Subject: Servo motor for our new axis range

Hello,

We sell machine axes and spare motors online to packaging-machine builders and repair shops. We need a synchronous servo motor with a holding brake and built-in position feedback, 10,000 a year.

It must give 2.29 kW: 7.3 Nm at 3000 rpm, continuously, in 40 °C air without a fan, and 35 Nm in short peaks. Our 400 V drive has a link of 510 to 720 V and gives 28 A at most. With the power off, the brake must hold at least 11 Nm; it gets 24 V and up to 1 A. Belts pull on the middle of the shaft end with 800 N, and the bearings should last 20,000 hours at full speed.

It bolts to IEC flange FF130: 126 mm square, spigot 110 j6, four M8 screws on a 130 mm circle. The shaft end is 24 k6 x 50 with an 8 x 7 x 40 key and an M8 centre thread. Cable plugs apart, you have 270 mm behind the mounting face, and on the connector side 140 mm from the shaft's axis; elsewhere stay inside the flange. Keep it under 13.5 kg, so that one person can lift it.

Protection is IP64 with the cables plugged in, shaft level, up or down. Customers with oily gearboxes must be able to add a standard shaft seal. The power plug is M23, size 1, six contacts; its cable must leave to either side or toward the flange. One RJ45 cable with two 24 V contacts carries rotor angle and winding temperature. The motor must start without a hunting move.

Repair shops must be able to change brake or feedback without drawing the rotor. Motors travel singly by parcel and must arrive with quiet bearings.

We understand that you turn, mill, grind and wind in house, and buy forgings, sheet-metal work, mouldings, sand and pressure castings, sintered parts, circuit boards, extrusions, stampings, rubber and plating.

Regards,
Purchasing, drives

---

**What the brief asks of the shaft and the drive**

At 3000 rpm, 7.3 Nm is 7.3 x 314 = 2.29 kW. The lowest link voltage, 510 V, gives 510 / 1.414 = 360 V between lines. I aim for 91 V at 1000 rpm, so 273 V at rated speed, which leaves room to control the current. The torque constant is then 1.732 x 91 / 104.7 = 1.5 Nm/A cold, and 35 Nm needs about 23 A before saturation. The drive has 28.

The belt's 800 N acts 47 mm outside the front bearing's middle, and the bearings stand 123 mm apart. The front one carries 800 x 170 / 123 = 1.1 kN, the rear one 0.3 kN.

**Main choices**

| Question | Taken | Alternative | Why it loses |
|---|---|---|---|
| Brake's place | behind the rear bearing, outside the closed motor | between rotor and rear bearing | changing it means taking off the rear bearing, which leaves the rotor loose in the stator |
| Feedback | resolver on the shaft, electronics in a box outside | optical encoder on the shaft | its electronics would sit inside a housing at about 105 °C |
| Front bearing | 6206, 19.5 kN | 6205, 14 kN | (14 / 1.1)³ / 0.18 = 11,000 h, against 20,000 |
| Stator housing | extruded shell between two cast shields | one casting | a core with 1.2° draft runs 1.6 mm out per side over 75.5 mm; turning that away opens pores |
| Winding | one coil round each tooth | coils spanning several teeth | longer coil heads, which cross one another at both ends |

**Iron, magnets and copper**

The stator has 12 slots and the rotor 8 poles. The stack is 107 mm outside, 70 in the bore and 84 long. Each phase has four coils of 35 turns in series, of 1.0 mm wire. For 91 V each tooth must carry 91 / 1.732 / (4.44 x 66.7 x 140 x 0.966) = 1.3 mWb, where 0.966 allows for the skewed magnets. A tooth 9.5 wide then runs at 1.3 / (9.5 x 84 x 0.97) = 1.7 T. The yoke carries 1.3 / 1.732 = 0.75 mWb; 6.5 mm behind the middle of each slot keeps it at 1.4 T, and the 6.0 mm at the slot's corners at 1.5 T, so the teeth saturate first.

Magnets 4 mm thick stand on a 60 mm core under a 0.3 mm glass band, with a running gap of 0.7. They lie in four rows, and the middle two are turned by 7.5°, half the cogging period of 360 / 24 = 15°. One lamination does this: turned over, it shifts its row.

Neighbouring coils leave a lane of 2.4 mm for a needle 2 mm wide, so the wire must be laid in layers.

**Getting the heat out**

At rated torque the motor draws about 5.1 A. Warm copper loses 3 x 5.1² x 0.65 x 1.45 = 74 W, the iron an estimated 80 W, and the released brake takes 24 x 0.8 = 19 W. The housing has about 0.12 m² of surface. At 65 K over the air and 12 W/m²K it sheds 94 W, so some 80 W must leave through the flange.

The stack is shrunk into the shell with 0.2 mm. At 180 °C the shell's bore opens by 106.8 x 23e-6 x 160 = 0.39 mm, enough to slide it over. When both are warm, aluminium outgrows steel by 11e-6 x 107 = 0.0012 mm per kelvin, so the grip lasts to about 190 °C.

**Bearings and the brake's gap**

The rear 6204 is fixed and the front 6206 floats on a wave spring. Between the bearings, housing and shaft grow apart by 123 x 80 K x 11e-6 = 0.11 mm, a third of the brake's 0.3 mm gap. Fixing the bearing beside the brake keeps that growth away from it. The spring's 178 N also takes the play out of both bearings, which helps in the parcel.

The brake is a bought permanent-magnet type: 13 Nm, released by 24 V and 0.8 A. One shim, chosen in steps of 0.1, sets its gap. Brass spacers on either side of the hub keep its flux out of bearing and resolver. The resolver has four pole pairs, as the motor has, so it gives the electrical angle at standstill.

In the relief beside its 24 mm end the shaft is 23.4 across. Bending gives 800 x 25 / 1258 = 16 MPa, and 35 Nm gives 35,000 / 2516 = 14 MPa in shear. With a notch factor of 3 for relief and keyway, both together make √(48² + 3 x 42²) = 87 MPa, against some 250 MPa that C45 bears in rotating bending.

**Joints and seals**

Each housing joint has a lip in a 112 mm recess, a 3 mm dowel and an O-ring squeezed from 1.5 to 1.15 mm. Four M6 x 130 screws clamp the shell between the shields. The corners of the section are left open for the M8 mounting screws. Both bearings have contact seals. In front of the front one there is a 62 mm seat round a 28 mm neck, for a 28 x 62 x 7 shaft seal.

**Pieces at 10,000 a year**

| Pieces | Material | Process and what it asks |
|---|---|---|
| Shields, brake housing, end cover | A380 | die-cast, seats turned; draft of 0.75° or more, lobes cored to keep walls thin |
| Box base and cap | A380 | die-cast, drilled |
| Stator shell | 6063-T6 | extruded, turned; screw channels come with the section |
| Laminations, 168 + 168 | M400-50A, 0.5 mm | stamped, insulated, glued |
| Coil formers, thermal break | PPS-GF40 | moulded |
| Slot liners, wedges, separators | polyester film between aramid papers | die-cut; liners folded |
| Shaft | C45 | turned, knurled, milled, ground |
| Bearing nut | 11SMnPb30 | turned |
| Spacers, balancing rings | brass C360 | turned |
| Hub shim | stainless 304 | stamped |
| Socket sleeve | zinc | die-cast, nickel-plated |
| Ring board, sensor board | FR4 | etched |
| Gaskets, lead grommet | FKM, foam, silicone | die-cut |

Bearings, brake, resolver, magnets, power connector, plugs and screws are bought.

**Leads**

A ring board behind the winding joins the coils into three phases and a star. A keyed plug takes three 1.5 mm² leads to the power connector. The earth lead ends on a bare spot face in the rear shield. A grommet grips all six leads, so that turning the connector pulls on no solder joint. Resolver cable and winding thermometer rise into the sensor box, each to its own plug. A 3.5 mm plastic plate under the box should keep it near 72 °C.

**Assembly and service**

The rear bearing is pressed onto the shaft before the front shield goes on. The shaft's end stands on an anvil and a sleeve pushes the inner ring, so no ball carries the press force. The rotor stays between centres until both bearings are seated, because the magnets would pull it aside.

To change the resolver or brake, unplug the leads in the box and take off cover, tail nut and brake housing. The tie screws stay tight and the rotor stays in. The resolver's slotted flange is then trimmed to zero again.

**Check against the brief**

| Target | Verdict |
|---|---|
| 10,000 a year | the processes chosen suit it; machine hours for turning, grinding and winding are still to be worked out; not costed |
| 7.3 Nm at 3000 rpm, 40 °C, no fan | to be tested, since it relies on a flange that conducts; the buyer must still say what it bolts to, and whether that can take 80 W. The factor 1.45 above means copper at 20 + 0.45 / 0.0039 = 135 °C. Plain PET film would limit the winding's temperature to 130 °C, so liners, wedges and separators are of a class F laminate, polyester film between aramid papers, which costs more but bears 155 °C |
| 35 Nm within 28 A | to be tested; estimate 38 Nm warm at 28 A |
| 510 V link | 273 V of 360 V at rated speed; to be tested under load |
| Brake 11 Nm, 1 A | current met, 0.8 A; torque met cold by its rating, 13 Nm, but not shown hot. If that rating is for 20 °C, a neodymium magnet, which loses 0.11 % of its flux per kelvin, leaves 13 x 0.907² = 10.7 Nm at 105 °C. The maker must warrant 11 Nm hot, or a stronger brake must go in; the hold of a hot brake is to be tested |
| 800 N, 20,000 h | met for fatigue: (19.5 / 1.1)³ / 0.18 = 31,000 h; grease life to be worked out from the bearing maker's data for about 105 °C, then tested |
| Flange, holes, shaft end, key, thread | met as drawn: 126 square, four 9 mm holes on 130, 24 k6 x 50, 8 x 7 x 40, M8 |
| Spigot 110 j6 | met by gauging: j6 ends at -0.009, and the lathe can't hold a closer band than one down to -0.010, so every spigot is gauged and the few that fall below are scrapped |
| 270 behind the face, 140 beside the axis, inside the flange | met without the cable plugs: 243, 124, and a body of 125 |
| 13.5 kg | met: 12 kg |
| IP64, any position | to be tested; with the shaft up and no shaft seal, liquid in the hub stands on the bearing's own seal; if any gets past, a greased shaft seal must become standard |
| Shaft seal | met: the seat is 62 H8 and 7 deep, the neck 28 |
| M23 plug, cable directions | met: 194° of swing, which the sensor box limits |
| RJ45 with 24 V, angle and temperature | connector met; signals to be tested |
| Start without hunting | met by the matched pole pairs, once zero is trimmed |
| Service without drawing the rotor | met |
| Parcel transport | to be tested by drops and shaking, in a pack that has yet to be designed |

design.py (build123d, millimetres) builds the pieces and their assembly, and ends with product, the parts list, where each made piece names the folder of its shop programs. Its other words: bodies: what moves as one, the first standing still; joins: how the copies of a body hold; joints: a tree, each at 0 in the pose drawn; holds_by: the pair that keeps a setting, or hand, or load; flexible: thin and springy; stops: copies that meet at the end of a range; cables: drawn only; order: each copy with the way it comes from, and how far; show: about six seconds of the product at work; stands: false if it is held, hung or bolted down; mounted: what a wall, door or bench holds; set: formed after fitting; in_place: wound, tied or threaded where it sits; carries: the load of its use; yearly: how many are made in a year; spec: the ratings, loads, sizes and flows of such a product; drives: what moves each axis; tolerances: datums, sizes and fits that matter, by piece. Part 1 of 3:

FILE: design.py
"""Synchronous servo motor, shaft height 63: 2.29 kW at 3000 rpm, with holding brake, resolver and sensor module.

It stands shaft up, with its connectors toward +x. A "depth" is measured back from the mounting face of the flange.
"""

from math import cos, radians, sin, tan

from build123d import *


# ---------------------------------------------------------------- flange and shaft end
FLANGE, FLANGE_CORNERS, FLANGE_T = 126, 160, 12  # IEC 60072 flange FF130, form IM B5
LEDGE_X, LEDGE_AT, LEDGE_RUN = (-36, 0), 8.5, 3  # the flange's rim steps back on the near side
MOUNT_CIRCLE, MOUNT_HOLE, MOUNT_SINK = 130, 9, 10.4  # FF130, for M8
WASHER_SEAT, WASHER_SEAT_AT, WASHER_SEAT_H = 16.5, 11.7, 10  # spot face, and room for an ISO 7089 washer and the screw's head
SPIGOT, SPIGOT_H = 110, 3.5  # FF130, 110 j6
SPIGOT_BAND = (-0.009, 0.013)  # j6; every spigot is gauged, since the lathe may stray 0.001 below
RECESS, RECESS_DEPTH = 97, 13
HUB, HUB_DEPTH = 72, 2
SEAL_SEAT, SEAL_SEAT_DEPTH, NECK = 62, 9, 28  # H8, and ground: for a radial shaft seal 28 x 62 x 7, DIN 3760 form A
SHAFT_END, SHAFT_END_L = 24, 50  # DIN 748, 24 k6 x 50
END_K6, END_BAND = 0.01, (-0.008, 0.005)  # k6: the end is ground so much over its nominal size, within these limits
KEY_W, KEY_H, KEY_L, KEYWAY_DEPTH = 8, 7, 40, 4  # DIN 6885 A
CENTRE_THREAD, CENTRE_THREAD_L, CENTRE_DRILL_L, CENTRE_MOUTH = 8, 19, 25, 12  # DIN 332 DR M8

# ---------------------------------------------------------------- the body and its seams
BODY, FRONT_BODY, LOBE, RELIEF_R, LOBE_R = 125, 124.2, 78, 7, 2.5
SEAM_1, SEAM_2, SEAM_3, SEAM_4, COVER_STEP, COVER_END = 37.5, 113, 154, 197, 209, 234
COVER_WAIST = 103
SHELL_L, REAR_L, HOUSING_L, COVER_L = SEAM_2 - SEAM_1, SEAM_3 - SEAM_2, SEAM_4 - SEAM_3, COVER_END - SEAM_4
DRAFT, SHORT_DRAFT, CORE_DRAFT = 0.75, 1.5, 1.7  # long outer walls, short ones, cored walls
WALL, COVER_WALL, CAST_R, RIB_W, RIB_H = 4, 3, 1.5, 3, 4
POCKET_X, POCKET_Y, POCKET_RING, POCKET_R = (15, 36.5), 60, 116.4, 1.3  # cored corners of the lobes
SCREW_SEAT_T, NUT_T = 8, 8.5  # metal under a screw's head, and round a thread
FLANGE_WALL, TRENCH_W, MOUNT_BOSS = 5, 4, 17.5
ROOM = 110.2  # the mouth of each casting's hollow
REGISTER, REGISTER_DEPTH, LIP_L, LIP_BORE = 112, 6.5, 6, 103  # each joint is centred by a lip
LIP, SHELL_LIP = REGISTER - 0.1, REGISTER - 0.2  # the shell swells on the stack
CORD, O_RING, GROOVE_ROOT, GROOVE_W, GROOVE_AT = 1.5, 109, 109.7, 2, 3  # O-ring on each lip
LEAD_IN = 0.5
DOWEL_AT, DOWEL, DOWEL_L, DOWEL_HOLE_L, DOWEL_ROOM = (10, 58.5), 3, 10, 6, 3.2  # clocks each joint
PIN_FIT, KEY_FIT, RUBBER_FIT = 0.03, 0.03, 0.3  # a pin in its reamed hole, a key in its P9 keyway, a grommet in its hole
TIE_AT, TIE_L, TIE_SEAT, TIE_SINK = (28.5, -56.3), 130, 143, 15.5  # tie screws M6, one in each lobe
TIE_NOTCH = [(19, -66), (19, -54.5), (29, -49.5), (44, -49.5), (44, -66)]
HOUSING_SCREW_AT, HOUSING_SCREW_L, HOUSING_SEAT = (-30, -55), 35, 181  # M5, in each lobe's other corner
HOUSING_NOTCH, NOTCH_R = (-24, -49.5), 6
CORE_PIN_AT, CORE_PIN, CORE_PIN_L = (-19.5, -57.3), 4.6, 14  # lightens the wall beside that notch
COVER_SCREW_L, COVER_RING, COVER_CHANNEL = 20, 114, 19  # M5, in line with the tie screws
PITCH = {3: 0.5, 4: 0.7, 5: 0.8, 6: 1, 8: 1.25}
TAP_DRILL = {3: 2.5, 4: 3.3, 5: 4.2, 6: 5, 8: 6.8}
CLEAR = {3: 3.4, 4: 4.5, 5: 5.5, 6: 6.6}  # ISO 273, medium
TIE_TAP, EARTH_TAP, CLAMP_TAP = (6, 11.5, 16.5), (4, 8.5, 11), (3, 7.5, 9.5)  # thread, its depth, drilled depth
POST_TAP, CONNECTOR_TAP = (3, 8, 10), (3, 5.5, 6.3)

# ---------------------------------------------------------------- bearings
FRONT_BEARING, FRONT_RACES, FRONT_BALLS, FRONT_BEARING_AT = (30, 62, 16), (40, 52), (9.5, 9), 14  # 6206, floating; a ball's size, and their number
REAR_BEARING, REAR_RACES, REAR_BALLS, REAR_BEARING_AT = (20, 47, 14), (29, 38), (7.9, 8), 138  # 6204, both rings clamped
SEAT_K5, SEAT_BAND, SEAT_G7 = 0.01, (-0.008, 0.001), 0.02
SPRING_ROOM, FRONT_SHOULDER, FRONT_HUB, FRONT_HUB_END = 2, 53, 68, 30.5
SEAT_RING, SEAT_RING_ROOT, SEAT_RING_AT = 61.5, 64.3, 19  # an O-ring seals the floating outer ring and keeps it from creeping
REAR_SHOULDER, REAR_HUB, REAR_HUB_END = 41, 58, 130
REAR_FLOOR = REAR_BEARING_AT + REAR_BEARING[2]
WAVE_SPRING, WAVES = (53.2, 61.6, 0.6), 4
BEARING_NUT, BEARING_NUT_PITCH, BEARING_NUT_BORE, BEARING_NUT_EDGE, BEARING_NUT_RECESS = 50, 1, 32, 0.6, (42, 0.5)  # it bears on the outer ring alone
BEARING_NUT_L, SPANNER_CIRCLE, SPANNER_HOLE = REAR_BEARING_AT - REAR_HUB_END, 40, (4, 4)
NUT_RELIEF, NUT_RELIEF_W, NUT_RELIEF_END = 50.4, 1.85, REAR_BEARING_AT + 0.3

# ---------------------------------------------------------------- stator
# 12 slots, 8 poles, star. Four coils a phase give 91 V at 1000 rpm and 0.65 ohm; warm, 8.1 N m at 5.6 A, 11.5 at 8 A and 38 at 28.
SLOTS, POLES, TURNS = 12, 8, 35
STATOR, STATOR_BORE, STACK_AT, STACK_L, SHEET = 107, 70, 35, 84, 0.5
SHRINK = 0.2  # the shell goes on at 180 C, which its temper and paint bear
LOCK_PIN, LOCK_PIN_L, LOCK_PIN_AT, LOCK_NOTCH = 4, 10, 108, (4.5, 1.5)  # it stands in the bore, and clocks the stack by its notch as it slides in
SHELL_BORE, SHELL_CHANNEL = 105, 7  # as extruded; the channels pass the M6 tie screws, ISO 273 coarse
SHEETS, STACK_END = round(STACK_L / SHEET), STACK_AT + STACK_L
TOOTH, SLOT_MOUTH, SLOT_TOP, SLOT_FLOOR, SLOT_R = 9.5, 3.2, 36.2, 47, 0.8
HALF_PITCH = 180 / SLOTS
PEG_ANGLES, PEG_R, PEG, PEG_L = (0, 150, 210), 50.5, 2.5, 3  # uneven, so that a former fits one way only
PEG_SLOT = (3.4, 2.6)  # the pegs stand in radial slots, which centre a former however far it has shrunk
LINER_T, LINER_MOUTH, LINER_L = 0.3, 2.8, STACK_L + 2 * 3.2  # it stands out of the stack as a creepage path
WEDGE_W, WEDGE_T = 8.2, 0.5  # it laps the liner's lips: 4 of creepage from wire to iron
SEPARATOR_W, SEPARATOR_L, SEPARATOR_T = 9.5, 100, 0.5
FORMER, FORMER_T, FORMER_RIM_T, FORMER_WALL_R, FORMER_WALL, FORMER_WALL_H, FORMER_H = 104, 3.5, 2, 47.9, 1.8, 8.5, 12
PILLAR_ANGLES, PILLAR_R, PILLAR, PILLAR_PIN, PILLAR_PIN_L = (15, 135, 285), 50.3, 3.3, 1.8, 5  # their pins lead the ring board onto the terminals
TERMINAL_AT, TERMINAL, TERMINAL_L, TERMINAL_BOSS, TERMINAL_PRESS = (49.9, 3), 1.2, 12, 3.4, 0.01
COIL_FROM, COIL_TO, COIL_TOP, COIL_TOP_W, COIL_HEAD, COIL_R, WIRE = 37, 45.4, 46.5, 13.6, 9, 4.5, 1
COIL_GAP = 2.4  # the lane between the two coils of a slot, for a flat winding needle 2 wide
RING_BOARD, RING_BOARD_BORE, RING_BOARD_T, COIL_HOLE, PHASE_HOLE = 106, 62, 2, 1.5, 1.9
RING_BOARD_AT = STACK_END + FORMER_H
PHASE_R, PHASE_ANGLE, PHASE_PITCH, PHASE_PIN, PHASE_HEADER, PHASE_PLUG_L = 40.9, 135, 6.2, 1.6, (7.5, 19, 7), 12
SENSOR_ANGLE, SENSOR_R, SENSOR = -30, 39, (12, 4, 2.8)
SENSOR_LEAD, SENSOR_LEAD_R, SENSOR_NOTCH = 1.2, 34.5, 5  # its leads pass the ring board's bore, 6 from all copper

# ---------------------------------------------------------------- rotor
CORE, CORE_SEAT, CORE_PRESS, MAGNET_T, MAGNET_ARC, BAND_T = 60, 35, 0.08, 4, 40, 0.3
KNURL_PITCH, KNURL_DEPTH = 1, 0.45  # straight knurl under the stack, DIN 82 RAA; its crests are ground to the seat's size, and bite into the punched bores
SKEW, ROW_SIDES = 7.5, (1, -1, -1, 1)  # the middle rows of magnets stand half a cogging period off the outer ones
ROTOR, MAGNET_L = CORE + 2 * MAGNET_T, STACK_L / len(ROW_SIDES)
NIB_W, NIB_H, TAB_W, TAB_H, AIR_HOLE, AIR_HOLE_R = 2.5, 0.8, 6, 2.5, 6, 23.5
END_RING, END_RING_T, END_RING_PRESS = 66, 3, 0.07
REAR_NECK, COLLAR, SEAT_END, RELIEF_W, RELIEF_DEPTH = 26, 39, 123, 2, 0.3

# ---------------------------------------------------------------- brake and resolver
# The magnet lies in series between the two poles. It draws the armature across the gap with 375 N and holds it with 1750 N; the coil cancels it.
BRAKE, BRAKE_BORE, BRAKE_L, BRAKE_GAP = 84, 38, 26, 0.3
BRAKE_PILOT, BRAKE_EAR_W, BRAKE_EAR_T, BRAKE_CIRCLE, BRAKE_BOSS, BRAKE_SCREW_L = 102.5, 12, 4, 94, 8.5, 12  # its ears are centred in the rear shield's lip
BRAKE_AT = REAR_FLOOR + WALL
BRAKE_BACK_T, BRAKE_MAGNET, OUTER_POLE_T, OUTER_POLE_BORE, BRAKE_WINDOW, BRAKE_COIL_L = 6, (62, 82, 1.5), 5, 55.6, (54, 75), 13
OUTER_POLE_AT = BRAKE_AT + BRAKE_BACK_T + BRAKE_MAGNET[2]
BRAKE_COIL_AT = OUTER_POLE_AT + OUTER_POLE_T
ARMATURE, ARMATURE_T, FLAT_SPRING_T, RIVET_CIRCLE = 83, 5, 0.4, 60
ARMATURE_AT = BRAKE_AT + BRAKE_L + BRAKE_GAP
# The tail nut clamps all in one: resolver rotor, spacer, brake hub, shim, spacer and the fixed bearing's inner ring.
HUB_BORE, HUB_PLAY, BRAKE_HUB, BRAKE_FLANGE, BRAKE_FLANGE_T, HUB_KEYWAY = 20, 0.04, 32, 68, 3.3, 2.8
HUB_SPACER, HUB_SHIM = (20.05, 26, 11), (20.1, 30, 0.5)  # the shim, chosen in steps of 0.1, sets the brake's gap; its notch passes the key
BRAKE_SEAT, BRAKE_HUB_AT = HUB_BORE - HUB_PLAY, REAR_FLOOR + HUB_SPACER[2] + HUB_SHIM[2]
BRAKE_HUB_END = ARMATURE_AT + ARMATURE_T + FLAT_SPRING_T + BRAKE_FLANGE_T
BRAKE_KEY, BRAKE_KEY_L, BRAKE_KEY_AT, BRAKE_KEYWAY_DEPTH = 6, 16, 179, 3.5  # DIN 6885 A
HOUSING_FLOOR = 195
RESOLVER, RESOLVER_BODY, RESOLVER_BORE, RESOLVER_GAP, RESOLVER_L, RESOLVER_COLLAR = 52.4, 50, 34, 0.3, 16, 6  # size 21
RESOLVER_AT, RESOLVER_HUB, RESOLVER_HOLE, RESOLVER_SEAT = BRAKE_HUB_END + HUB_SPACER[2], 60, 44, 15
RESOLVER_KEY, RESOLVER_KEY_H, RESOLVER_KEY_L = 3, 1, 12  # the rotor's tab, at its electrical zero, runs in line with the tabs that clock the magnets
RESOLVER_KEYWAY = 3.2  # the tab slides in freely; the tail nut holds the rotor, and the zero is trimmed after that
CLAMP, CLAMP_T, CLAMP_CIRCLE, CLAMP_BOSS, CLAMP_SWING = 71, 2, 63, 8, 14  # the stator's flange; its slots trim what the keys leave
CLAMP_AT = RESOLVER_AT + RESOLVER_COLLAR
SPACER, SPACER_T, NUT_WASHER, TAIL_THREAD, TAIL_END, TAIL_CENTRE = 22, 3, (13, 18, 1), 12, 229.5, 5
SPACER_AT = RESOLVER_AT + RESOLVER_L

# ---------------------------------------------------------------- wiring; each way lets its lead's plug through
WIRE_HOLE, WIRE_WAY, SENSOR_WAY_AT = 8, 6, (46.6, -18)  # radius and angle
BRAKE_SOCKET, BRAKE_SOCKET_AT, BRAKE_PLUG_L, SOCKET_PLAY, SOCKET_R = (6.9, 8.9, 6.5), (46.7, 18), 8.5, 0.1, 1.5
BRAKE_LEAD_HOLE, BRAKE_LEAD_ANGLE, BRAKE_LEAD_AT = 4, 36, 176
RESOLVER_WAY, RESOLVER_WAY_R, RESOLVER_WAY_ARC = 5, 48.6, 12
GUARD_R, GUARD_T, GUARD_ARC, GUARD_H = 44.4, 3, 40, 14  # a rib between the resolver's cable and the armature
SIGNAL_BUNDLE, SIGNAL_SLEEVE_L, LOCK_WASHER = 9.9, 26, (4.3, 8, 0.5)
LEADS, LEAD_R, LEAD_SHIFT, LEAD_GROMMET_T, LEAD_GROMMET_AT = (2.3, 1.6, 1.6, 2.3, 2.3, 2.3), 4.4, 2.5, 3, 5  # by contact: earth, brake, brake, U, V, W
EARTH_AT, EARTH_BOSS, EARTH_DEPTH, LUG_T, LUG_ANGLE = (20, -33), 9, 142, 0.8, 20  # the boss is spot-faced and kept bare

# ---------------------------------------------------------------- power connector; heights are above the body's side
PAD_CUT, PAD_W = 0.8, 38  # the feet of connector and module stand on milled flats
PAD = BODY / 2 - PAD_CUT
GASKET_T, GASKET_SEAT, PORT_GASKET, PORT_RECESS = 1.5, 1.2, (22, 28.5), 30  # a gasket, the depth of its recess
CONNECTOR_AT, CONNECTOR_FOOT, CONNECTOR_FOOT_T, CONNECTOR_HOLES, CONNECTOR_SCREW_L, PORT = 137, 34, 6.5, 26, 12, 20
SWIVEL, SWIVEL_RANGE, DRIVER_WAY = 25, (-187, 7), 6.4
SWIVEL_H, ELBOW_NECK, ELBOW, ELBOW_H, ELBOW_L, ELBOW_TOP = 15, 30, 32, 42, 35, 57
BARREL_COLLAR, BARREL_COLLAR_END, BARREL, BARREL_END = 32, 47, 29, 60
NOSE, NOSE_PITCH, NOSE_L, INSERT = 23, 1, 9, 20  # M23 x 1, for the nut of a size 1 motor plug
PLUG_NOSE, PIN, PIN_R, PIN_FROM, PIN_TO = 18, 2, 5.8, 34, 58  # size 1 power pattern: five round one

# ---------------------------------------------------------------- sensor module; x runs back from its foot's middle
MODULE_AT, MODULE_W, MODULE_NOSE_W = 170, 36, 32
MODULE_FRONT, MODULE_CREASE, MODULE_BACK, MODULE_TAIL = -15.5, -6, 58, 64
FOOT_L, FOOT_W, FOOT_H, BASE_TOP, STEP_TOP, MODULE_TOP = 20, 34, 13.5, 18, 28.5, 61.5
FOAM_T, FOAM_SET, FOAM_W = 3, 2, 3.1  # the cap's gasket, free and squeezed
CAP_AT, CAP_WALL, CAP_LINING = BASE_TOP + FOAM_SET, 2.5, 3.1
BREAK_T = 3.5  # a plastic plate under the foot keeps the module near 72 C on a housing at 105 C
FOOT_AT = BREAK_T - PAD_CUT
FOOT_SEAL, FOOT_GROOVE_W, FOOT_GASKET_W = (15.5, 29.5), 2.7, 1.7  # the seal runs round the cables and both screws
FOOT_SLOT_AT, FOOT_SLOT_W, FOOT_SLOT_DEPTH, FOOT_SLOT_CUTTER = 10, 3, 2, 20
TRAY_FLOOR, TONGUE_W, TONGUE_H, FOOT_SCREW_Y, FOOT_SCREW_L, CABLE_HOLE = 16.5, 1.6, 4.5, 9.3, 25, 11
POSTS, POST, POST_TOP, BOARD_PEG_Y, BOARD_PEG, BOARD_PEG_SEAT = (10.5, 43), 6.5, 30, -5.2, 2, 3.4
STANDOFF, STANDOFF_L, STANDOFF_THREAD_L, CAP_SCREW_L, COUNTERSINK = 5.5, 25, 8, 10, 6.8  # the standoffs clamp the board and take the cap's screws
SENSOR_BOARD_X, SENSOR_BOARD_W, BOARD_T, POST_HOLE = (6.5, 53.2), 28, 1.6, 3.2
STANDOFF_TOP = POST_TOP + BOARD_T + STANDOFF_L
SOCKET_H, SLEEVE, SLEEVE_BORE, SLEEVE_L, SLEEVE_SPIGOT = 46, (24, 23), (18, 17), 15, (21, 20)
SOCKET_WALL, STAKE_W, STAKE_L, STAKE_T, STAKE_SPAN = 3.62, 8, 1.05, 0.7, 22.6  # two lugs of the sleeve are staked over behind the cap's wall
LATCH_AT, LATCH_HOLE, LATCH_DEPTH = (-2, 11), 2.5, 1
JACK, JACK_FLANGE, JACK_AT = (16.2, 15.2, 18.5), (18.3, 17.3, 2.5), 11  # its flange lies on a ledge in the sleeve
SIGNAL_HEADERS = {"Signal": (8, (44, 10.3)), "Resolver": (6, (14.5, 10.3)), "Sensor": (2, (12, -10.3))}  # JST GH: ways and place
SIGNAL_PLUG_L, HEADER_FLOOR, BARB = 5.7, 1, 0.4

FACE = MODULE_AT + MODULE_BACK + SLEEVE_L  # the flange's height above the floor


# ================================================================ patterns
def polar(r, angle):
    return r * cos(radians(angle)), r * sin(radians(angle))


def turned_point(point, angle):
    x, y = point
    return x * cos(radians(angle)) - y * sin(radians(angle)), x * sin(radians(angle)) + y * cos(radians(angle))


def pinwheel(at):
    """The same place in each of the four lobes."""
    x, y = at
    return [(x, y), (-y, x), (-x, -y), (y, -x)]


def circle_of(diameter, count, start):
    return [polar(diameter / 2, start + 360 / count * k) for k in range(count)]


MOUNT_HOLES = circle_of(MOUNT_CIRCLE, 4, 45)
BRAKE_SCREWS = circle_of(BRAKE_CIRCLE, 4, 45)
CLAMP_SCREWS = circle_of(CLAMP_CIRCLE, 4, 45)
CONNECTOR_SCREWS = pinwheel((CONNECTOR_HOLES / 2, CONNECTOR_HOLES / 2))
FOOT_SCREWS = [(0, FOOT_SCREW_Y), (0, -FOOT_SCREW_Y)]
COIL_ENDS = [(TERMINAL_AT[0], -TERMINAL_AT[1]), TERMINAL_AT]
TEETH = [2 * HALF_PITCH * k for k in range(SLOTS)]
TERMINALS = [turned_point(end, tooth) for tooth in TEETH for end in COIL_ENDS]
PEGS, PILLARS = [polar(PEG_R, a) for a in PEG_ANGLES], [polar(PILLAR_R, a) for a in PILLAR_ANGLES]
PHASE_RADII = [PHASE_R + PHASE_PITCH * k for k in (1, 0, -1)]  # U, V, W
PINS, LEAD_RING = [[(0, 0), *circle_of(2 * r, 5, 0)] for r in (PIN_R, LEAD_R)]
LEAD_WAYS = [(u + LEAD_SHIFT, v) for u, v in LEAD_RING]  # clear of the ring board
SOCKET_PLANE = Plane((MODULE_BACK, 0, SOCKET_H - CAP_AT), x_dir=(0, 1, 0), z_dir=(1, 0, 0))  # on the cap
KEYWAYS = [  # floor, middle, length, width: the drive key, the laminations' tabs, the brake's key, the resolver's tab
    (SHAFT_END / 2 - KEYWAY_DEPTH, SHAFT_END_L / 2, KEY_L + 0.2, KEY_W - KEY_FIT),
    (CORE_SEAT / 2 - TAB_H - 0.3, -(STACK_AT + SEAT_END + 1) / 2, SEAT_END - STACK_AT + TAB_W + 1, TAB_W),
    (BRAKE_SEAT / 2 - BRAKE_KEYWAY_DEPTH, -BRAKE_KEY_AT, BRAKE_KEY_L + 0.2, BRAKE_KEY - KEY_FIT),
    (RESOLVER_SEAT / 2 - RESOLVER_KEY_H - 0.2, RESOLVER_KEY_L / 2 - SPACER_AT, RESOLVER_KEY_L + RESOLVER_KEY + 1, RESOLVER_KEYWAY),
]


# ================================================================ helpers
def half_section(*loop):
    """A section (r, z) to revolve about Z."""
    with BuildSketch(Plane.XZ) as section:
        Polygon(*loop, align=None)
    return section.sketch


def drafted(outline, z0, z1, angle):
    """The outline at z0, drawn to z1 and narrowing by the draft angle."""
    face = outline.faces()[0]
    prism = Solid.extrude_taper(face if face.normal_at().Z > 0 else -face, (0, 0, abs(z1 - z0)), angle)
    return Pos(0, 0, z0) * (prism if (prism.center().Z > 0) == (z1 > z0) else prism.mirror(Plane.XY))


def slope(length, angle):
    return length * tan(radians(angle))


def core_draft(depth):
    """What aluminium needs to leave a core of this depth."""
    return round(10 / abs(depth) ** 0.5, 1)


def facing(z, points, way=1):
    """Places on a face at height z that looks up (1) or down (-1)."""
    return [Location((x, y, z), (0 if way > 0 else 180, 0, 0)) for x, y in points]


def tapped_hole(thread, length, depth):
    """Down from z = 0, with the drill's point."""
    r = TAP_DRILL[thread] / 2
    return revolve(half_section((0, 0), (thread / 2, 0), (thread / 2, -length), (r, -length), (r, -depth), (0, -depth - slope(r, 31))), Axis.Z, mode=Mode.PRIVATE)


def dowel_hole(z, way):
    """Drilled free in a face at z that looks forward (1); reamed tight, with the drilled room under it, in one that looks back (-1)."""
    reamed, depth = (DOWEL - PIN_FIT) / 2, DOWEL_HOLE_L + 1
    r = DOWEL_ROOM / 2 if way > 0 else DOWEL / 2 - 0.1
    mouth = [(r, 0)] if way > 0 else [(reamed, 0), (reamed, -DOWEL_HOLE_L), (r, -DOWEL_HOLE_L)]
    section = half_section((0, 0), *mouth, (r, -depth), (0, -depth - slope(r, 31)))
    return facing(z, [DOWEL_AT], way)[0] * revolve(section, Axis.Z, mode=Mode.PRIVATE)


def lobed_outline(across=BODY):
    """The body's section: four lobes between reliefs for the mounting screws."""
    with BuildSketch() as outline:
        Rectangle(across, LOBE)
        Rectangle(LOBE, across)
        fillet([v for v in outline.vertices() if abs(abs(v.X) - abs(v.Y)) < 0.01], RELIEF_R)
        fillet([v for v in outline.vertices() if max(abs(v.X), abs(v.Y)) > across / 2 - 0.01], LOBE_R)
    return outline.sketch


def arc_slot(r, arc, width):
    """Round the axis, with its middle on +x."""
    with BuildSketch() as slot:
        SlotArc(Edge.make_circle(r, start_angle=-arc / 2, end_angle=arc / 2), width)
    return slot.sketch


def lobe_pocket(side, z0, z1):
    """The cored room between outer wall and centring ring, in the left (-1) or right (1) corner of the lobe on -y."""
    with BuildSketch() as pocket:
        with Locations((-POCKET_X[0], -POCKET_Y)):
            Rectangle(POCKET_X[1] - POCKET_X[0], 20, align=(Align.MAX, Align.MIN))
        Circle(POCKET_RING / 2, mode=Mode.SUBTRACT)
        fillet(pocket.vertices(), POCKET_R)
    room = drafted(pocket.sketch, z0, z1, core_draft(z1 - z0))
    return room if side < 0 else room.mirror(Plane.YZ)


def register_section(z, way):
    """The recess that takes a lip, in a face at z; it runs up (1) or down (-1)."""
    r = REGISTER / 2
    return half_section((0, z), (r + LEAD_IN, z), (r, z + way * LEAD_IN), (r, z + way * REGISTER_DEPTH), (0, z + way * REGISTER_DEPTH))


def lip_section(z, way, bore, lip=LIP):
    """A centring lip with its O-ring groove, standing on a face at z."""
    r, root, a, b = lip / 2, GROOVE_ROOT / 2, GROOVE_AT - GROOVE_W / 2, GROOVE_AT + GROOVE_W / 2
    loop = [(bore[0] / 2, 0), (r, 0), (r, a), (root, a), (root, b), (r, b), (r, LIP_L - LEAD_IN), (r - LEAD_IN, LIP_L), (bore[1] / 2, LIP_L)]
    return half_section(*[(x, z + way * h) for x, h in loop])


def hollow_section(mouth, floor, hub=None):
    """A casting's cored hollow from its mouth to its floor; hub is (diameter at its end, z of its end)."""
    r = ROOM / 2 - slope(abs(floor - mouth), CORE_DRAFT)
    inner = [(hub[0] / 2 + slope(abs(floor - hub[1]), CORE_DRAFT), floor), (hub[0] / 2, hub[1]), (0, hub[1])] if hub else [(0, floor)]
    with BuildSketch() as section:
        Polygon((0, mouth), (ROOM / 2, mouth), (r, floor), *inner, align=None)
        fillet([v for v in section.vertices() if abs(v.Y - floor) < 0.01 and v.X > 1], CAST_R)
    return Plane.XZ * section.sketch


def rib_outline(r0, r1):
    with BuildSketch() as outline:
        with Locations(((r0 + r1) / 2, 0)):
            Rectangle(r1 - r0, RIB_W)
    return outline.sketch


def cone(d, z0, z1, angle=CORE_DRAFT):
    """A cast boss or core pin: d at z0, narrowing toward z1."""
    return revolve(half_section((0, z0), (d / 2, z0), (d / 2 - slope(abs(z1 - z0), angle), z1), (0, z1)), Axis.Z, mode=Mode.PRIVATE)


def ring_section(bore, outside, z0, z1, edge=0):
    r, R = bore / 2, outside / 2
    if not edge:
        return half_section((r, z0), (R, z0), (R, z1), (r, z1))
    return half_section((r + edge, z0), (R - edge, z0), (R, z0 + edge), (R, z1 - edge), (R - edge, z1), (r + edge, z1), (r, z1 - edge), (r, z0 + edge))


def pad_plane(z):
    """The milled flat on the connector side, at height z of a casting."""
    return Plane((PAD, 0, z), x_dir=(0, 0, -1), z_dir=(1, 0, 0))


# ================================================================ housing
def make_front_shield(drilled=True):
    """Die-cast flange and drive-end bearing housing; z = 0 is the mounting face."""
    back, floor, seat = -SEAM_1, -RECESS_DEPTH - WALL, (FRONT_BEARING[1] + SEAT_G7) / 2
    shoulder, end, sunk = SPRING_ROOM - FRONT_BEARING_AT, -FRONT_HUB_END, TIE_SINK - SEAM_1
    with BuildPart() as shield:
        with BuildSketch(mode=Mode.PRIVATE) as flange:
            Rectangle(FLANGE, FLANGE)
            Circle(FLANGE_CORNERS / 2, mode=Mode.INTERSECT)
            fillet(flange.vertices(), LOBE_R)
        add(drafted(flange.sketch, 0, -FLANGE_T, SHORT_DRAFT))
        with BuildSketch(Plane.XZ.offset(POCKET_Y)):
            x0, x1 = LEDGE_X
            Polygon((x0, -FLANGE_T), (x1, -FLANGE_T), (x1 - LEDGE_RUN, -LEDGE_AT), (x0 + LEDGE_RUN, -LEDGE_AT), align=None)
        extrude(amount=FLANGE / 2 - POCKET_Y, mode=Mode.SUBTRACT)
        add(drafted(lobed_outline(FRONT_BODY), -LEDGE_AT, back, DRAFT))
        with Locations(*MOUNT_HOLES):
            add(cone(MOUNT_SINK, 0, -1, 45), mode=Mode.SUBTRACT)
        revolve(half_section((0, 0), (SPIGOT / 2, 0), (SPIGOT / 2, SPIGOT_H - LEAD_IN), (SPIGOT / 2 - LEAD_IN, SPIGOT_H), (0, SPIGOT_H)), Axis.Z)
        with BuildSketch(Plane.XZ) as recess:
            Polygon((0, SPIGOT_H), (RECESS / 2, SPIGOT_H), (RECESS / 2 - slope(SPIGOT_H + RECESS_DEPTH, 2.5), -RECESS_DEPTH),
                    (HUB / 2 + slope(RECESS_DEPTH - HUB_DEPTH, 3), -RECESS_DEPTH), (HUB / 2, -HUB_DEPTH), (0, -HUB_DEPTH), align=None)
            fillet(recess.vertices().group_by(Axis.Y)[0], CAST_R)
        revolve(axis=Axis.Z, mode=Mode.SUBTRACT)
        with BuildSketch(Plane.XZ) as hollow:  # it runs on as a trench behind the spigot
            mouth, r = back + REGISTER_DEPTH, ROOM / 2 - slope(SEAM_1 - REGISTER_DEPTH - WALL, SHORT_DRAFT)
            Polygon((0, mouth), (ROOM / 2, mouth), (r, -WALL), (r - TRENCH_W + 1, -WALL), (r - TRENCH_W + 0.4, floor),
                    (FRONT_HUB / 2 + slope(floor - end, 2.5), floor), (FRONT_HUB / 2, end), (0, end), align=None)
            fillet([v for v in hollow.vertices() if v.Y > floor - 0.01], 1.2)
        revolve(axis=Axis.Z, mode=Mode.SUBTRACT)
        revolve(register_section(back, 1), Axis.Z, mode=Mode.SUBTRACT)
        with PolarLocations(0, 8, 22.5):
            add(drafted(rib_outline(FRONT_HUB / 2 - 1, RECESS / 2), floor, floor - RIB_H, 3))
        with BuildSketch(mode=Mode.PRIVATE) as boss:  # for the tie screw
            with Locations(TIE_AT), Locations(Rot(0, 0, -35) * Pos(5, 0)):
                SlotCenterToCenter(10, 2 * TIE_TAP[0])
        with BuildSketch(mode=Mode.PRIVATE) as corner:  # cored behind each ear
            with Locations((LOBE / 2 + 1, LOBE / 2 + 1)):
                Rectangle((FLANGE - LOBE) / 2 - 3.5, (FLANGE - LOBE) / 2 - 3.5, align=Align.MIN)
            Circle(FLANGE_CORNERS / 2 - 2.5, mode=Mode.INTERSECT)
            with Locations(MOUNT_HOLES[0]):
                Circle(MOUNT_BOSS / 2, mode=Mode.SUBTRACT)
            fillet(corner.vertices(), POCKET_R)
        with PolarLocations(0, 4):
            add(lobe_pocket(-1, back, -WALL), mode=Mode.SUBTRACT)
            add(lobe_pocket(1, back, -FLANGE_WALL) - drafted(boss.sketch, -FLANGE_WALL, sunk, 1), mode=Mode.SUBTRACT)
            add(drafted(corner.sketch, -FLANGE_T, -FLANGE_WALL, core_draft(FLANGE_T - FLANGE_WALL)), mode=Mode.SUBTRACT)
        revolve(half_section((0, -HUB_DEPTH), (SEAL_SEAT / 2 + LEAD_IN, -HUB_DEPTH), (SEAL_SEAT / 2, -HUB_DEPTH - LEAD_IN), (SEAL_SEAT / 2, -SEAL_SEAT_DEPTH),
                             (FRONT_SHOULDER / 2, -SEAL_SEAT_DEPTH), (FRONT_SHOULDER / 2, shoulder), (seat, shoulder), (seat, end + LEAD_IN), (seat + LEAD_IN, end), (0, end)),
                Axis.Z, mode=Mode.SUBTRACT)
        if drilled:
            with Locations(*facing(0, MOUNT_HOLES)):
                Hole(MOUNT_HOLE / 2, FLANGE_T)
            with BuildSketch(Plane.XY.offset(-WASHER_SEAT_AT)):  # open to the corner, from where the washer slides in
                with PolarLocations((MOUNT_CIRCLE + FLANGE_CORNERS) / 4, 4, 45):
                    SlotCenterToCenter((FLANGE_CORNERS - MOUNT_CIRCLE) / 2, WASHER_SEAT)
            extrude(amount=-WASHER_SEAT_H, mode=Mode.SUBTRACT)
            revolve(ring_section(2 * seat - 1, SEAT_RING_ROOT, -SEAT_RING_AT - GROOVE_W / 2, GROOVE_W / 2 - SEAT_RING_AT), Axis.Z, mode=Mode.SUBTRACT)
            with Locations(*facing(sunk, pinwheel(TIE_AT), -1)):
                add(tapped_hole(*TIE_TAP), mode=Mode.SUBTRACT)
            add(dowel_hole(back, -1), mode=Mode.SUBTRACT)
    return shield.part


def shell_outline():
    """The extruded section; it has a channel in both corners of each lobe."""
    with BuildSketch() as outline:
        add(lobed_outline())
        Circle(SHELL_BORE / 2, mode=Mode.SUBTRACT)
        with Locations(*pinwheel(TIE_AT), *pinwheel((-TIE_AT[0], TIE_AT[1]))):
            Circle(SHELL_CHANNEL / 2, mode=Mode.SUBTRACT)
    return outline.sketch


def make_stator_shell():
    """Extruded shell, shrunk onto the stack; z = 0 is its front joint face."""
    bore, shoulder, end = (STATOR - SHRINK) / 2, SEAM_1 - STACK_AT, -SHELL_L - LIP_L
    with BuildPart() as shell:
        extrude(shell_outline(), amount=-SHELL_L)
        revolve(lip_section(0, 1, (SHELL_BORE, SHELL_BORE), SHELL_LIP), Axis.Z)
        revolve(lip_section(-SHELL_L, -1, (SHELL_BORE, SHELL_BORE), SHELL_LIP), Axis.Z)
        revolve(half_section((0, shoulder), (bore, shoulder), (bore, end + LEAD_IN), (bore + LEAD_IN, end), (0, end)), Axis.Z, mode=Mode.SUBTRACT)
        add([dowel_hole(0, 1), dowel_hole(-SHELL_L, -1)], mode=Mode.SUBTRACT)
        with BuildSketch(Plane.XZ.offset(-BODY / 2)):
            with Locations((0, SEAM_1 - LOCK_PIN_AT)):
                Circle((LOCK_PIN - PIN_FIT) / 2)
        extrude(amount=LOCK_PIN_L, mode=Mode.SUBTRACT)
    return shell.part


def tie_notch():
    with BuildSketch() as notch:
        Polygon(*TIE_NOTCH[::-1], align=None)
        fillet([v for v in notch.vertices() if v.Y > -60 and v.X < 40], 2)
    return notch.sketch


def housing_notch():
    x, y = HOUSING_NOTCH
    with BuildSketch() as notch:
        with Locations((x, y)):
            Rectangle(20, 18, align=Align.MAX)
        fillet(notch.vertices().sort_by_distance((0, 0))[0], NOTCH_R)
    return notch.sketch


def make_rear_shield(drilled=True):
    """Die-cast housing of the fixed bearing; it carries the power connector and the brake. z = 0 is its front joint face."""
    back, floor, brake, hub = -REAR_L, SEAM_2 - REAR_FLOOR, SEAM_2 - BRAKE_AT, SEAM_2 - REAR_HUB_END
    seat, nut, relief, notch = REAR_BEARING[1] / 2, BEARING_NUT / 2, SEAM_2 - NUT_RELIEF_END, SEAM_2 - TIE_SEAT
    with BuildPart() as shield:
        add(drafted(lobed_outline(), 0, back, DRAFT))
        with PolarLocations(0, 4):
            add(drafted(tie_notch(), back, notch, SHORT_DRAFT), mode=Mode.SUBTRACT)
            add(lobe_pocket(1, 0, notch + SCREW_SEAT_T), mode=Mode.SUBTRACT)
            add(lobe_pocket(-1, 0, back + NUT_T), mode=Mode.SUBTRACT)
        revolve(lip_section(back, -1, (LIP_BORE - 0.6, LIP_BORE)), Axis.Z)
        revolve(ring_section(REAR_SHOULDER, LIP_BORE, brake, back), Axis.Z)
        revolve(register_section(0, -1), Axis.Z, mode=Mode.SUBTRACT)
        revolve(hollow_section(-REGISTER_DEPTH, floor, (REAR_HUB, hub)), Axis.Z, mode=Mode.SUBTRACT)
        with PolarLocations(0, 3, 90, 270):
            add(drafted(rib_outline(REAR_HUB / 2 - 1, ROOM / 2 + 1), floor, floor + 2 * RIB_H, 3))
        with Locations(EARTH_AT):
            add(cone(EARTH_BOSS + 1, floor, SEAM_2 - EARTH_DEPTH, 3))
        with Locations(*BRAKE_SCREWS):
            add(cone(BRAKE_BOSS + 0.5, floor, brake + NUT_T, 3))
        revolve(half_section((0, hub), (nut, hub), (nut, relief), (seat + LEAD_IN, relief), (seat, relief - LEAD_IN), (seat, floor), (REAR_SHOULDER / 2, floor), (REAR_SHOULDER / 2, brake), (0, brake)),
                Axis.Z, mode=Mode.SUBTRACT)
        if drilled:
            revolve(ring_section(BEARING_NUT - 1, NUT_RELIEF, relief, relief + NUT_RELIEF_W), Axis.Z, mode=Mode.SUBTRACT)
            with Locations(*facing(0, pinwheel(TIE_AT))):
                Hole(CLEAR[6] / 2, REAR_L)
            with Locations(*facing(brake, BRAKE_SCREWS, -1)):
                Hole(4 / 2, NUT_T)
            with Locations(*facing(floor, [polar(*SENSOR_WAY_AT)])):
                Hole(WIRE_HOLE / 2, WALL)
            with BuildSketch(Plane.XY.offset(floor)):  # window for the brake's socket
                with PolarLocations(BRAKE_SOCKET_AT[0], 1, BRAKE_SOCKET_AT[1]):
                    RectangleRounded(BRAKE_SOCKET[0] + SOCKET_PLAY, BRAKE_SOCKET[1] + SOCKET_PLAY, SOCKET_R)
            extrude(amount=-WALL, mode=Mode.SUBTRACT)
            with Locations(*facing(back, pinwheel(HOUSING_SCREW_AT), -1)):
                Hole(5 / 2, NUT_T)
            with Locations(*facing(SEAM_2 - EARTH_DEPTH, [EARTH_AT])):
                add(tapped_hole(*EARTH_TAP), mode=Mode.SUBTRACT)
            add([dowel_hole(0, 1), dowel_hole(back, -1)], mode=Mode.SUBTRACT)
            with BuildSketch(pad_plane(back / 2)):
                Rectangle(REAR_L, PAD_W)
            extrude(amount=2, mode=Mode.SUBTRACT)
            with Locations(pad_plane(SEAM_2 - CONNECTOR_AT)):
                CounterBoreHole(PORT / 2, PORT_RECESS / 2, GASKET_SEAT, 12)
                with Locations(*CONNECTOR_SCREWS):  # blind, since they stand outside the gasket
                    add(tapped_hole(*CONNECTOR_TAP), mode=Mode.SUBTRACT)
    return shield.part


def make_brake_housing(drilled=True):
    """Die-cast housing round the brake; it carries the resolver and the sensor module. z = 0 is its front joint face."""
    back, floor, seat, top = -HOUSING_L, SEAM_3 - HOUSING_FLOOR, SEAM_3 - RESOLVER_AT + 0.5, SEAM_3 - CLAMP_AT
    wall, r, notch = floor - WALL, (RESOLVER + SEAT_G7) / 2, SEAM_3 - HOUSING_SEAT
    with BuildPart() as housing:
        add(drafted(lobed_outline(), 0, back, DRAFT))
        with PolarLocations(0, 4):
            add(drafted(housing_notch(), back, notch, SHORT_DRAFT), mode=Mode.SUBTRACT)
            add(lobe_pocket(-1, 0, notch + SCREW_SEAT_T), mode=Mode.SUBTRACT)
            add(lobe_pocket(1, 0, back + NUT_T), mode=Mode.SUBTRACT)
        with Locations(*pinwheel(CORE_PIN_AT)):
            add(cone(CORE_PIN, back, back + CORE_PIN_L, core_draft(CORE_PIN_L)), mode=Mode.SUBTRACT)
        revolve(lip_section(back, -1, (LIP_BORE - 0.6, LIP_BORE)), Axis.Z)
        revolve(ring_section(RESOLVER_HOLE, LIP_BORE, wall, back), Axis.Z)
        add(cone(RESOLVER_HUB, wall, top))
        with Locations(*CLAMP_SCREWS):
            add(cone(CLAMP_BOSS, wall, top))
        revolve(register_section(0, -1), Axis.Z, mode=Mode.SUBTRACT)
        revolve(hollow_section(-REGISTER_DEPTH, floor), Axis.Z, mode=Mode.SUBTRACT)
        add(drafted(arc_slot(GUARD_R, GUARD_ARC, GUARD_T), floor, floor + GUARD_H, 2))
        revolve(half_section((0, floor), (RESOLVER_HOLE / 2, floor), (RESOLVER_HOLE / 2, seat), (r, seat), (r, top + LEAD_IN), (r + LEAD_IN, top), (0, top)), Axis.Z, mode=Mode.SUBTRACT)
        if drilled:
            with Locations(*facing(0, pinwheel(HOUSING_SCREW_AT))):
                Hole(CLEAR[5] / 2, HOUSING_L)
            with BuildSketch(Plane.XY.offset(floor)):
                add(arc_slot(RESOLVER_WAY_R, RESOLVER_WAY_ARC, RESOLVER_WAY))
            extrude(amount=-WALL, mode=Mode.SUBTRACT)
            with Locations(*facing(back, pinwheel(TIE_AT), -1)):
                Hole(5 / 2, NUT_T)
            with Locations(*facing(top, CLAMP_SCREWS, -1)):
                add(tapped_hole(*CLAMP_TAP), mode=Mode.SUBTRACT)
            add([dowel_hole(0, 1), dowel_hole(back, -1)], mode=Mode.SUBTRACT)
            with BuildSketch(pad_plane(back / 2)):
                Rectangle(HOUSING_L, PAD_W)
            extrude(amount=2, mode=Mode.SUBTRACT)
            with BuildSketch(pad_plane(SEAM_3 - MODULE_AT)):
                Circle(CABLE_HOLE / 2)
                with Locations(*FOOT_SCREWS):
                    Circle(4 / 2)
            extrude(amount=-12, mode=Mode.SUBTRACT)
    return housing.part


def make_end_cover(drilled=True):
    """Die-cast cover over the resolver; z = 0 is its joint face."""
    step, floor = SEAM_4 - COVER_STEP, COVER_WALL - COVER_L
    with BuildPart() as cover:
        add(drafted(lobed_outline(), 0, -COVER_L, DRAFT))
        with BuildSketch(mode=Mode.PRIVATE) as flank:
            with Locations((0, COVER_WAIST / 2 - 0.5)):
                Rectangle(BODY, 20, align=(Align.CENTER, Align.MIN))
        with BuildSketch(mode=Mode.PRIVATE) as channel:  # for the screw
            with Locations((LOBE / 2, POCKET_X[0])):
                Rectangle(30, COVER_CHANNEL, align=Align.MIN)
            Circle(COVER_RING / 2, mode=Mode.SUBTRACT)
            fillet(channel.vertices().sort_by(Axis.X)[:2], 2)
        with PolarLocations(0, 2):
            add(drafted(flank.sketch, -COVER_L, step, DRAFT + 0.25), mode=Mode.SUBTRACT)
            add(drafted(channel.sketch, -COVER_L, step, 1.2), mode=Mode.SUBTRACT)
            add(lobe_pocket(-1, 0, step + WALL), mode=Mode.SUBTRACT)
        with PolarLocations(0, 2, 90):
            add(lobe_pocket(-1, 0, floor), mode=Mode.SUBTRACT)
        with PolarLocations(0, 4):
            add(lobe_pocket(1, 0, step + SCREW_SEAT_T), mode=Mode.SUBTRACT)
        revolve(register_section(0, -1), Axis.Z, mode=Mode.SUBTRACT)
        with BuildSketch(mode=Mode.PRIVATE) as hollow:
            Circle(ROOM / 2)
            Rectangle(BODY, COVER_WAIST - 2 * COVER_WALL, mode=Mode.INTERSECT)
            fillet(hollow.vertices().filter_by(lambda v: abs(v.Y) > 1), 5)
        room = drafted(hollow.sketch, -REGISTER_DEPTH, floor, 2)
        add(room.fillet(CAST_R, room.edges().group_by(Axis.Z)[0]), mode=Mode.SUBTRACT)
        if drilled:
            with Locations(*facing(0, pinwheel(TIE_AT))):
                Hole(CLEAR[5] / 2, -step)
            add(dowel_hole(0, 1), mode=Mode.SUBTRACT)
    return cover.part


# ================================================================ stator
def slot_half_width(u):
    """Half a slot's width at u from the axis, between parallel-sided teeth."""
    return (u * sin(radians(HALF_PITCH)) - TOOTH / 2) / cos(radians(HALF_PITCH))


def slot_corners():
    """One slot along +x, as (x, y, corner radius)."""
    half = [(STATOR_BORE / 2 - 1.5, SLOT_MOUTH / 2, 0), (SLOT_TOP, SLOT_MOUTH / 2, 0), (SLOT_TOP, slot_half_width(SLOT_TOP), SLOT_R), (SLOT_FLOOR, slot_half_width(SLOT_FLOOR), SLOT_R)]
    return [(x, -y, r) for x, y, r in half] + half[::-1]


def rounded_polygon(corners):
    with BuildSketch() as outline:
        Polygon(*[c[:2] for c in corners], align=None)
        for x, y, r in corners:
            if r:
                fillet(outline.vertices().sort_by_distance((x, y))[0], r)
    return outline.sketch


def lock_notch():
    """It opens in the rim on +y, behind a tooth."""
    with BuildSketch() as notch:
        with Locations((0, STATOR / 2 - LOCK_NOTCH[1])):
            RectangleRounded(LOCK_NOTCH[0], LOCK_NOTCH[1] + 0.5, 0.3, align=(Align.CENTER, Align.MIN))
    return notch.sketch


def peg_slot(angle):
    with BuildSketch() as slot:
        with PolarLocations(PEG_R, 1, angle):
            SlotOverall(*PEG_SLOT)
    return slot.sketch

def make_stator_lamination():
    """Electrical steel, insulated on both faces; the laminations are stacked to height."""
    with BuildPart() as lamination:
        with BuildSketch():
            Circle(STATOR / 2)
            Circle(STATOR_BORE / 2, mode=Mode.SUBTRACT)
            with PolarLocations(0, SLOTS, HALF_PITCH):
                add(rounded_polygon(slot_corners()), mode=Mode.SUBTRACT)
            add([peg_slot(angle) for angle in PEG_ANGLES], mode=Mode.SUBTRACT)
            add(lock_notch(), mode=Mode.SUBTRACT)
        extrude(amount=SHEET)
    return lamination.part


def make_coil_former():
    """Moulded end insulator: a saddle, a horn and two terminal bosses on each tooth, and pillars for the ring board. z = 0 lies on the stack."""
    inner = STATOR_BORE / 2 + 0.3
    with BuildPart() as former:
        with BuildSketch(Plane.YZ.offset(inner)) as saddle:
            Polygon((-TOOTH / 2, 0), (TOOTH / 2, 0), (TOOTH / 2 - 0.1, FORMER_T), (0.1 - TOOTH / 2, FORMER_T), align=None)
            fillet(saddle.vertices().group_by(Axis.Y)[-1], 1)
        tooth = extrude(amount=FORMER_WALL_R - inner + 0.5, mode=Mode.PRIVATE)
        with BuildSketch(mode=Mode.PRIVATE) as horn:
            with Locations((inner, 0)):
                Rectangle(COIL_FROM - 0.1 - inner, TOOTH - 2.4, align=(Align.MIN, Align.CENTER))
        with PolarLocations(0, SLOTS):
            add(tooth)
            add(drafted(horn.sketch, FORMER_T, COIL_HEAD, 1))
        lean = slope(FORMER_WALL_H, 1)
        revolve(half_section((FORMER_WALL_R, 0), (FORMER / 2, 0), (FORMER / 2 - 0.05, FORMER_RIM_T), (FORMER_WALL_R + FORMER_WALL + 0.2, FORMER_RIM_T),
                             (FORMER_WALL_R + FORMER_WALL, FORMER_WALL_H), (FORMER_WALL_R + lean, FORMER_WALL_H)), Axis.Z)
        with Locations(*TERMINALS):
            add(cone(TERMINAL_BOSS, FORMER_RIM_T, FORMER_WALL_H, 1))
        with Locations(*facing(FORMER_WALL_H, TERMINALS)):
            Hole((TERMINAL - TERMINAL_PRESS) / 2, FORMER_WALL_H - FORMER_T)
        with Locations(*PILLARS):
            add(cone(PILLAR, 0, FORMER_H, 1))
            add(cone(PILLAR_PIN, FORMER_H, FORMER_H + PILLAR_PIN_L, 3))
        with Locations(*PEGS):
            add(cone(PEG, 0, -PEG_L, 1))
    return former.part


def liner_corners():
    """Half of the liner's middle line, from its lip under the tooth's tip to the slot's floor."""
    top, floor, shift = SLOT_TOP + LINER_T / 2, SLOT_FLOOR - LINER_T / 2, LINER_T / 2 / cos(radians(HALF_PITCH))
    return [(top, LINER_MOUTH / 2), (top, slot_half_width(top) - shift), (floor, slot_half_width(floor) - shift)]


def make_slot_liner():
    """Folded to the slot, which lies along +x."""
    with BuildPart() as liner:
        with BuildSketch():
            with BuildLine():
                FilletPolyline(*[(u, -v) for u, v in liner_corners()], *liner_corners()[::-1], radius=SLOT_R - LINER_T / 2)
            trace(line_width=LINER_T)
        extrude(amount=LINER_L)
    return liner.part


def make_slot_wedge():
    with BuildPart() as wedge:
        with BuildSketch():
            RectangleRounded(LINER_L, WEDGE_W, 1)
        extrude(amount=WEDGE_T)
    return wedge.part


def make_phase_separator():
    """It stands between the two coils of a slot, which belong to different phases."""
    with BuildPart() as separator:
        with BuildSketch():
            RectangleRounded(SEPARATOR_W, SEPARATOR_L, 1)
        extrude(amount=SEPARATOR_T)
    return separator.part


def make_coil():
    """Needle-wound in nested layers round the tooth on +x; z = 0 is the stack's middle. Each end is wrapped twice round its terminal."""
    head, lane, wrap = STACK_L / 2 + COIL_HEAD, COIL_GAP / cos(radians(HALF_PITCH)), -STACK_L / 2 - FORMER_WALL_H - 0.2
    sections = [(x, 2 * slope(x, HALF_PITCH) - lane, 2 * head) for x in (COIL_FROM, COIL_TO)] + [(COIL_TOP, COIL_TOP_W, 2 * (head - FORMER_T))]
    with BuildPart() as coil:
        for x, width, length in sections:
            with BuildSketch(Plane.YZ.offset(x)):
                RectangleRounded(width, length, COIL_R)
        loft(ruled=True)
        with BuildSketch(Plane.YZ.offset(COIL_FROM)):
            RectangleRounded(TOOTH + 2 * LINER_T, STACK_L + 2 * FORMER_T, 1.3)
        extrude(amount=COIL_TOP - COIL_FROM, mode=Mode.SUBTRACT)
        with BuildSketch(Plane.YZ.offset(TERMINAL_AT[0] - WIRE)):
            with Locations(*[(y, wrap - 0.6) for _, y in COIL_ENDS]):
                Circle(WIRE / 2)
        extrude(amount=COIL_TO - TERMINAL_AT[0])
        with BuildSketch(Plane.XY.offset(wrap)):
            with Locations(*COIL_ENDS):
                Circle(TERMINAL / 2 + WIRE)
                Circle(TERMINAL / 2, mode=Mode.SUBTRACT)
        extrude(amount=-2 * WIRE)
    return coil.part


def make_terminal_pin():
    """Pointed, to find its hole in the ring board."""
    with BuildPart() as pin:
        revolve(half_section((0, 0), (TERMINAL / 2, 0), (TERMINAL / 2, TERMINAL_L - 0.8), (0.15, TERMINAL_L), (0, TERMINAL_L)), Axis.Z)
    return pin.part


def make_ring_board():
    """Joins the coils into three phases and a star; z = 0 lies on the former."""
    with BuildPart() as board:
        with BuildSketch():
            Circle(RING_BOARD / 2)
            Circle(RING_BOARD_BORE / 2, mode=Mode.SUBTRACT)
            with PolarLocations(SENSOR_LEAD_R - SENSOR_NOTCH / 2, 1, -SENSOR_ANGLE):
                SlotCenterToCenter(SENSOR_NOTCH, SENSOR_NOTCH, mode=Mode.SUBTRACT)
            with Locations(*TERMINALS):
                Circle(COIL_HOLE / 2, mode=Mode.SUBTRACT)
            with Locations(*[polar(r, -PHASE_ANGLE) for r in PHASE_RADII]):
                Circle(PHASE_HOLE / 2, mode=Mode.SUBTRACT)
            with Locations(*PILLARS):
                Circle(PILLAR_PIN / 2 + 0.1, mode=Mode.SUBTRACT)
        extrude(amount=RING_BOARD_T)
    return board.part


def make_temperature_sensor():
    with BuildPart() as sensor:
        with BuildSketch():
            RectangleRounded(*SENSOR[:2], 1.5)
        extrude(amount=SENSOR[2])
    return sensor.part


# ================================================================ rotor
def shaft_profile():
    """(diameter, z) from the drive end to the tail; z = 0 is the shoulder in the plane of the flange."""
    front, rear = FRONT_BEARING[0] + SEAT_K5, REAR_BEARING[0] + SEAT_K5
    collar, core = FRONT_BEARING_AT + FRONT_BEARING[2], STACK_AT - END_RING_T
    steps = [(SHAFT_END + END_K6, -SHAFT_END_L, 1), (NECK, 0, 0.2), (front, FRONT_BEARING_AT - 1, 0.3), (COLLAR, collar, 0)]
    points = [p for (d, at, c), nxt in zip(steps, [s[1] for s in steps[1:]] + [core]) for p in ([(d - 2 * c, at)] if c else []) + [(d, at + c), (d, nxt)]]
    steps = [(CORE_SEAT, SEAT_END, 0.5), (REAR_NECK, REAR_BEARING_AT, 0.3), (rear, REAR_FLOOR, 0), (BRAKE_SEAT, RESOLVER_AT - 1, 0.5), (RESOLVER_SEAT, SPACER_AT - 0.5, 0.5), (TAIL_THREAD, TAIL_END, 0.8)]
    starts = [core] + [to if c else to + RELIEF_W for _, to, c in steps]  # a step without a chamfer lies in a relief
    points += [p for (d, to, c), start in zip(steps, starts) for p in [(d, start), (d, to - c)] + ([(d - 2 * c, to)] if c else [])]
    return [(d, -depth) for d, depth in points]


def shaft_grooves():
    """(root diameter, depth of the front flank, width): grinding reliefs and the thread's run-out."""
    relief = lambda d, at: (d - 2 * RELIEF_DEPTH, at, RELIEF_W)
    return [relief(SHAFT_END, -RELIEF_W), relief(FRONT_BEARING[0], FRONT_BEARING_AT + FRONT_BEARING[2] - RELIEF_W), relief(CORE_SEAT, STACK_AT - END_RING_T)[:2] + (1.3,),
            relief(REAR_BEARING[0], REAR_BEARING_AT), relief(REAR_BEARING[0], REAR_FLOOR), (TAIL_THREAD - 1.6, SPACER_AT - 0.5, RELIEF_W)]


def make_shaft():
    with BuildPart() as shaft:
        revolve(half_section((0, SHAFT_END_L), *[(d / 2, z) for d, z in shaft_profile()], (0, -TAIL_END)), Axis.Z)
        for root, depth, width in shaft_grooves():
            revolve(ring_section(root, COLLAR + 1, -depth - width, -depth), Axis.Z, mode=Mode.SUBTRACT)
        with Locations((0, 0, SHAFT_END_L)):
            add(tapped_hole(CENTRE_THREAD, CENTRE_THREAD_L, CENTRE_DRILL_L), mode=Mode.SUBTRACT)
        revolve(half_section((0, SHAFT_END_L), (CENTRE_MOUTH / 2, SHAFT_END_L), (0, SHAFT_END_L - slope(CENTRE_MOUTH / 2, 60))), Axis.Z, mode=Mode.SUBTRACT)
        revolve(half_section((0, -TAIL_END), (TAIL_CENTRE / 2, -TAIL_END), (0, slope(TAIL_CENTRE / 2, 60) - TAIL_END)), Axis.Z, mode=Mode.SUBTRACT)
        for floor, middle, length, width in KEYWAYS:
            with BuildSketch(Plane.YZ.offset(floor)):
                with Locations((0, middle)):
                    SlotOverall(length, width, rotation=90)
            extrude(amount=6, mode=Mode.SUBTRACT)
    return shaft.part


def make_key(width, height, length):
    """DIN 6885 A, lying along z with its underside on x = 0."""
    with BuildPart() as key:
        with BuildSketch(Plane.YZ):
            SlotOverall(length, width, rotation=90)
        extrude(amount=height)
        chamfer(key.faces().sort_by(Axis.X)[-1].edges(), 0.3)
    return key.part


def make_rotor_lamination():
    """Nibs space the magnets, half the skew off the tab that keys it: turned over, it skews its row."""
    with BuildPart() as lamination:
        with BuildSketch():
            Circle(CORE / 2)
            with PolarLocations(CORE / 2, POLES, SKEW / 2):
                RectangleRounded(2 * NIB_H, NIB_W, 0.3)
            Circle((CORE_SEAT - CORE_PRESS) / 2, mode=Mode.SUBTRACT)
            with Locations((CORE_SEAT / 2, 0)):
                RectangleRounded(2 * TAB_H, TAB_W - 0.06, 0.5)
            with PolarLocations(AIR_HOLE_R, POLES, SKEW / 2 + 180 / POLES):
                Circle(AIR_HOLE / 2, mode=Mode.SUBTRACT)
        extrude(amount=SHEET)
    return lamination.part


def make_balancing_ring():
    with BuildPart() as ring:
        revolve(ring_section(CORE_SEAT - END_RING_PRESS, END_RING, 0, END_RING_T, 0.3), Axis.Z)
    return ring.part


def make_magnet():
    with BuildPart() as magnet:
        revolve(ring_section(CORE, ROTOR, 0, MAGNET_L).rotate(Axis.Z, -MAGNET_ARC / 2), Axis.Z, MAGNET_ARC)
    return magnet.part


def make_rotor_band():
    with BuildPart() as band:
        revolve(ring_section(ROTOR, ROTOR + 2 * BAND_T, 0, STACK_L), Axis.Z)
    return band.part


# ================================================================ bearings and rings
def make_ring(bore, outside, width, edge=0.3):
    with BuildPart() as ring:
        revolve(ring_section(bore, outside, 0, width, edge), Axis.Z)
    return ring.part


def make_race(bore, outside, bearing, races, balls):
    """A bearing's ring, with its ball track."""
    with BuildPart() as race:
        revolve(ring_section(bore, outside, 0, bearing[2], 0.3), Axis.Z)
        with Locations((0, 0, bearing[2] / 2)):
            Torus(sum(races) / 4, balls[0] / 2 + 0.02, mode=Mode.SUBTRACT)
    return race.part


def make_ball_cage(races, balls):
    middle, width = sum(races) / 2, 0.3 * (races[1] - races[0])
    with BuildPart() as cage:
        revolve(ring_section(middle - width, middle + width, -0.8, 0.8), Axis.Z)
        with PolarLocations(middle / 2, balls[1]):
            Sphere(balls[0] / 2)
    return cage.part


def make_bearing_seal(races):
    """Contact seal; z = 0 is the bearing's face."""
    r, R = races[0] / 2 + 0.02, races[1] / 2
    with BuildPart() as seal:
        revolve(half_section((r, -0.8), (r + 1.5, -0.8), (r + 2, -0.4), (R - 1.5, -0.4), (R - 1, -0.8), (R, -0.8), (R, -2), (r, -2)), Axis.Z)
    return seal.part
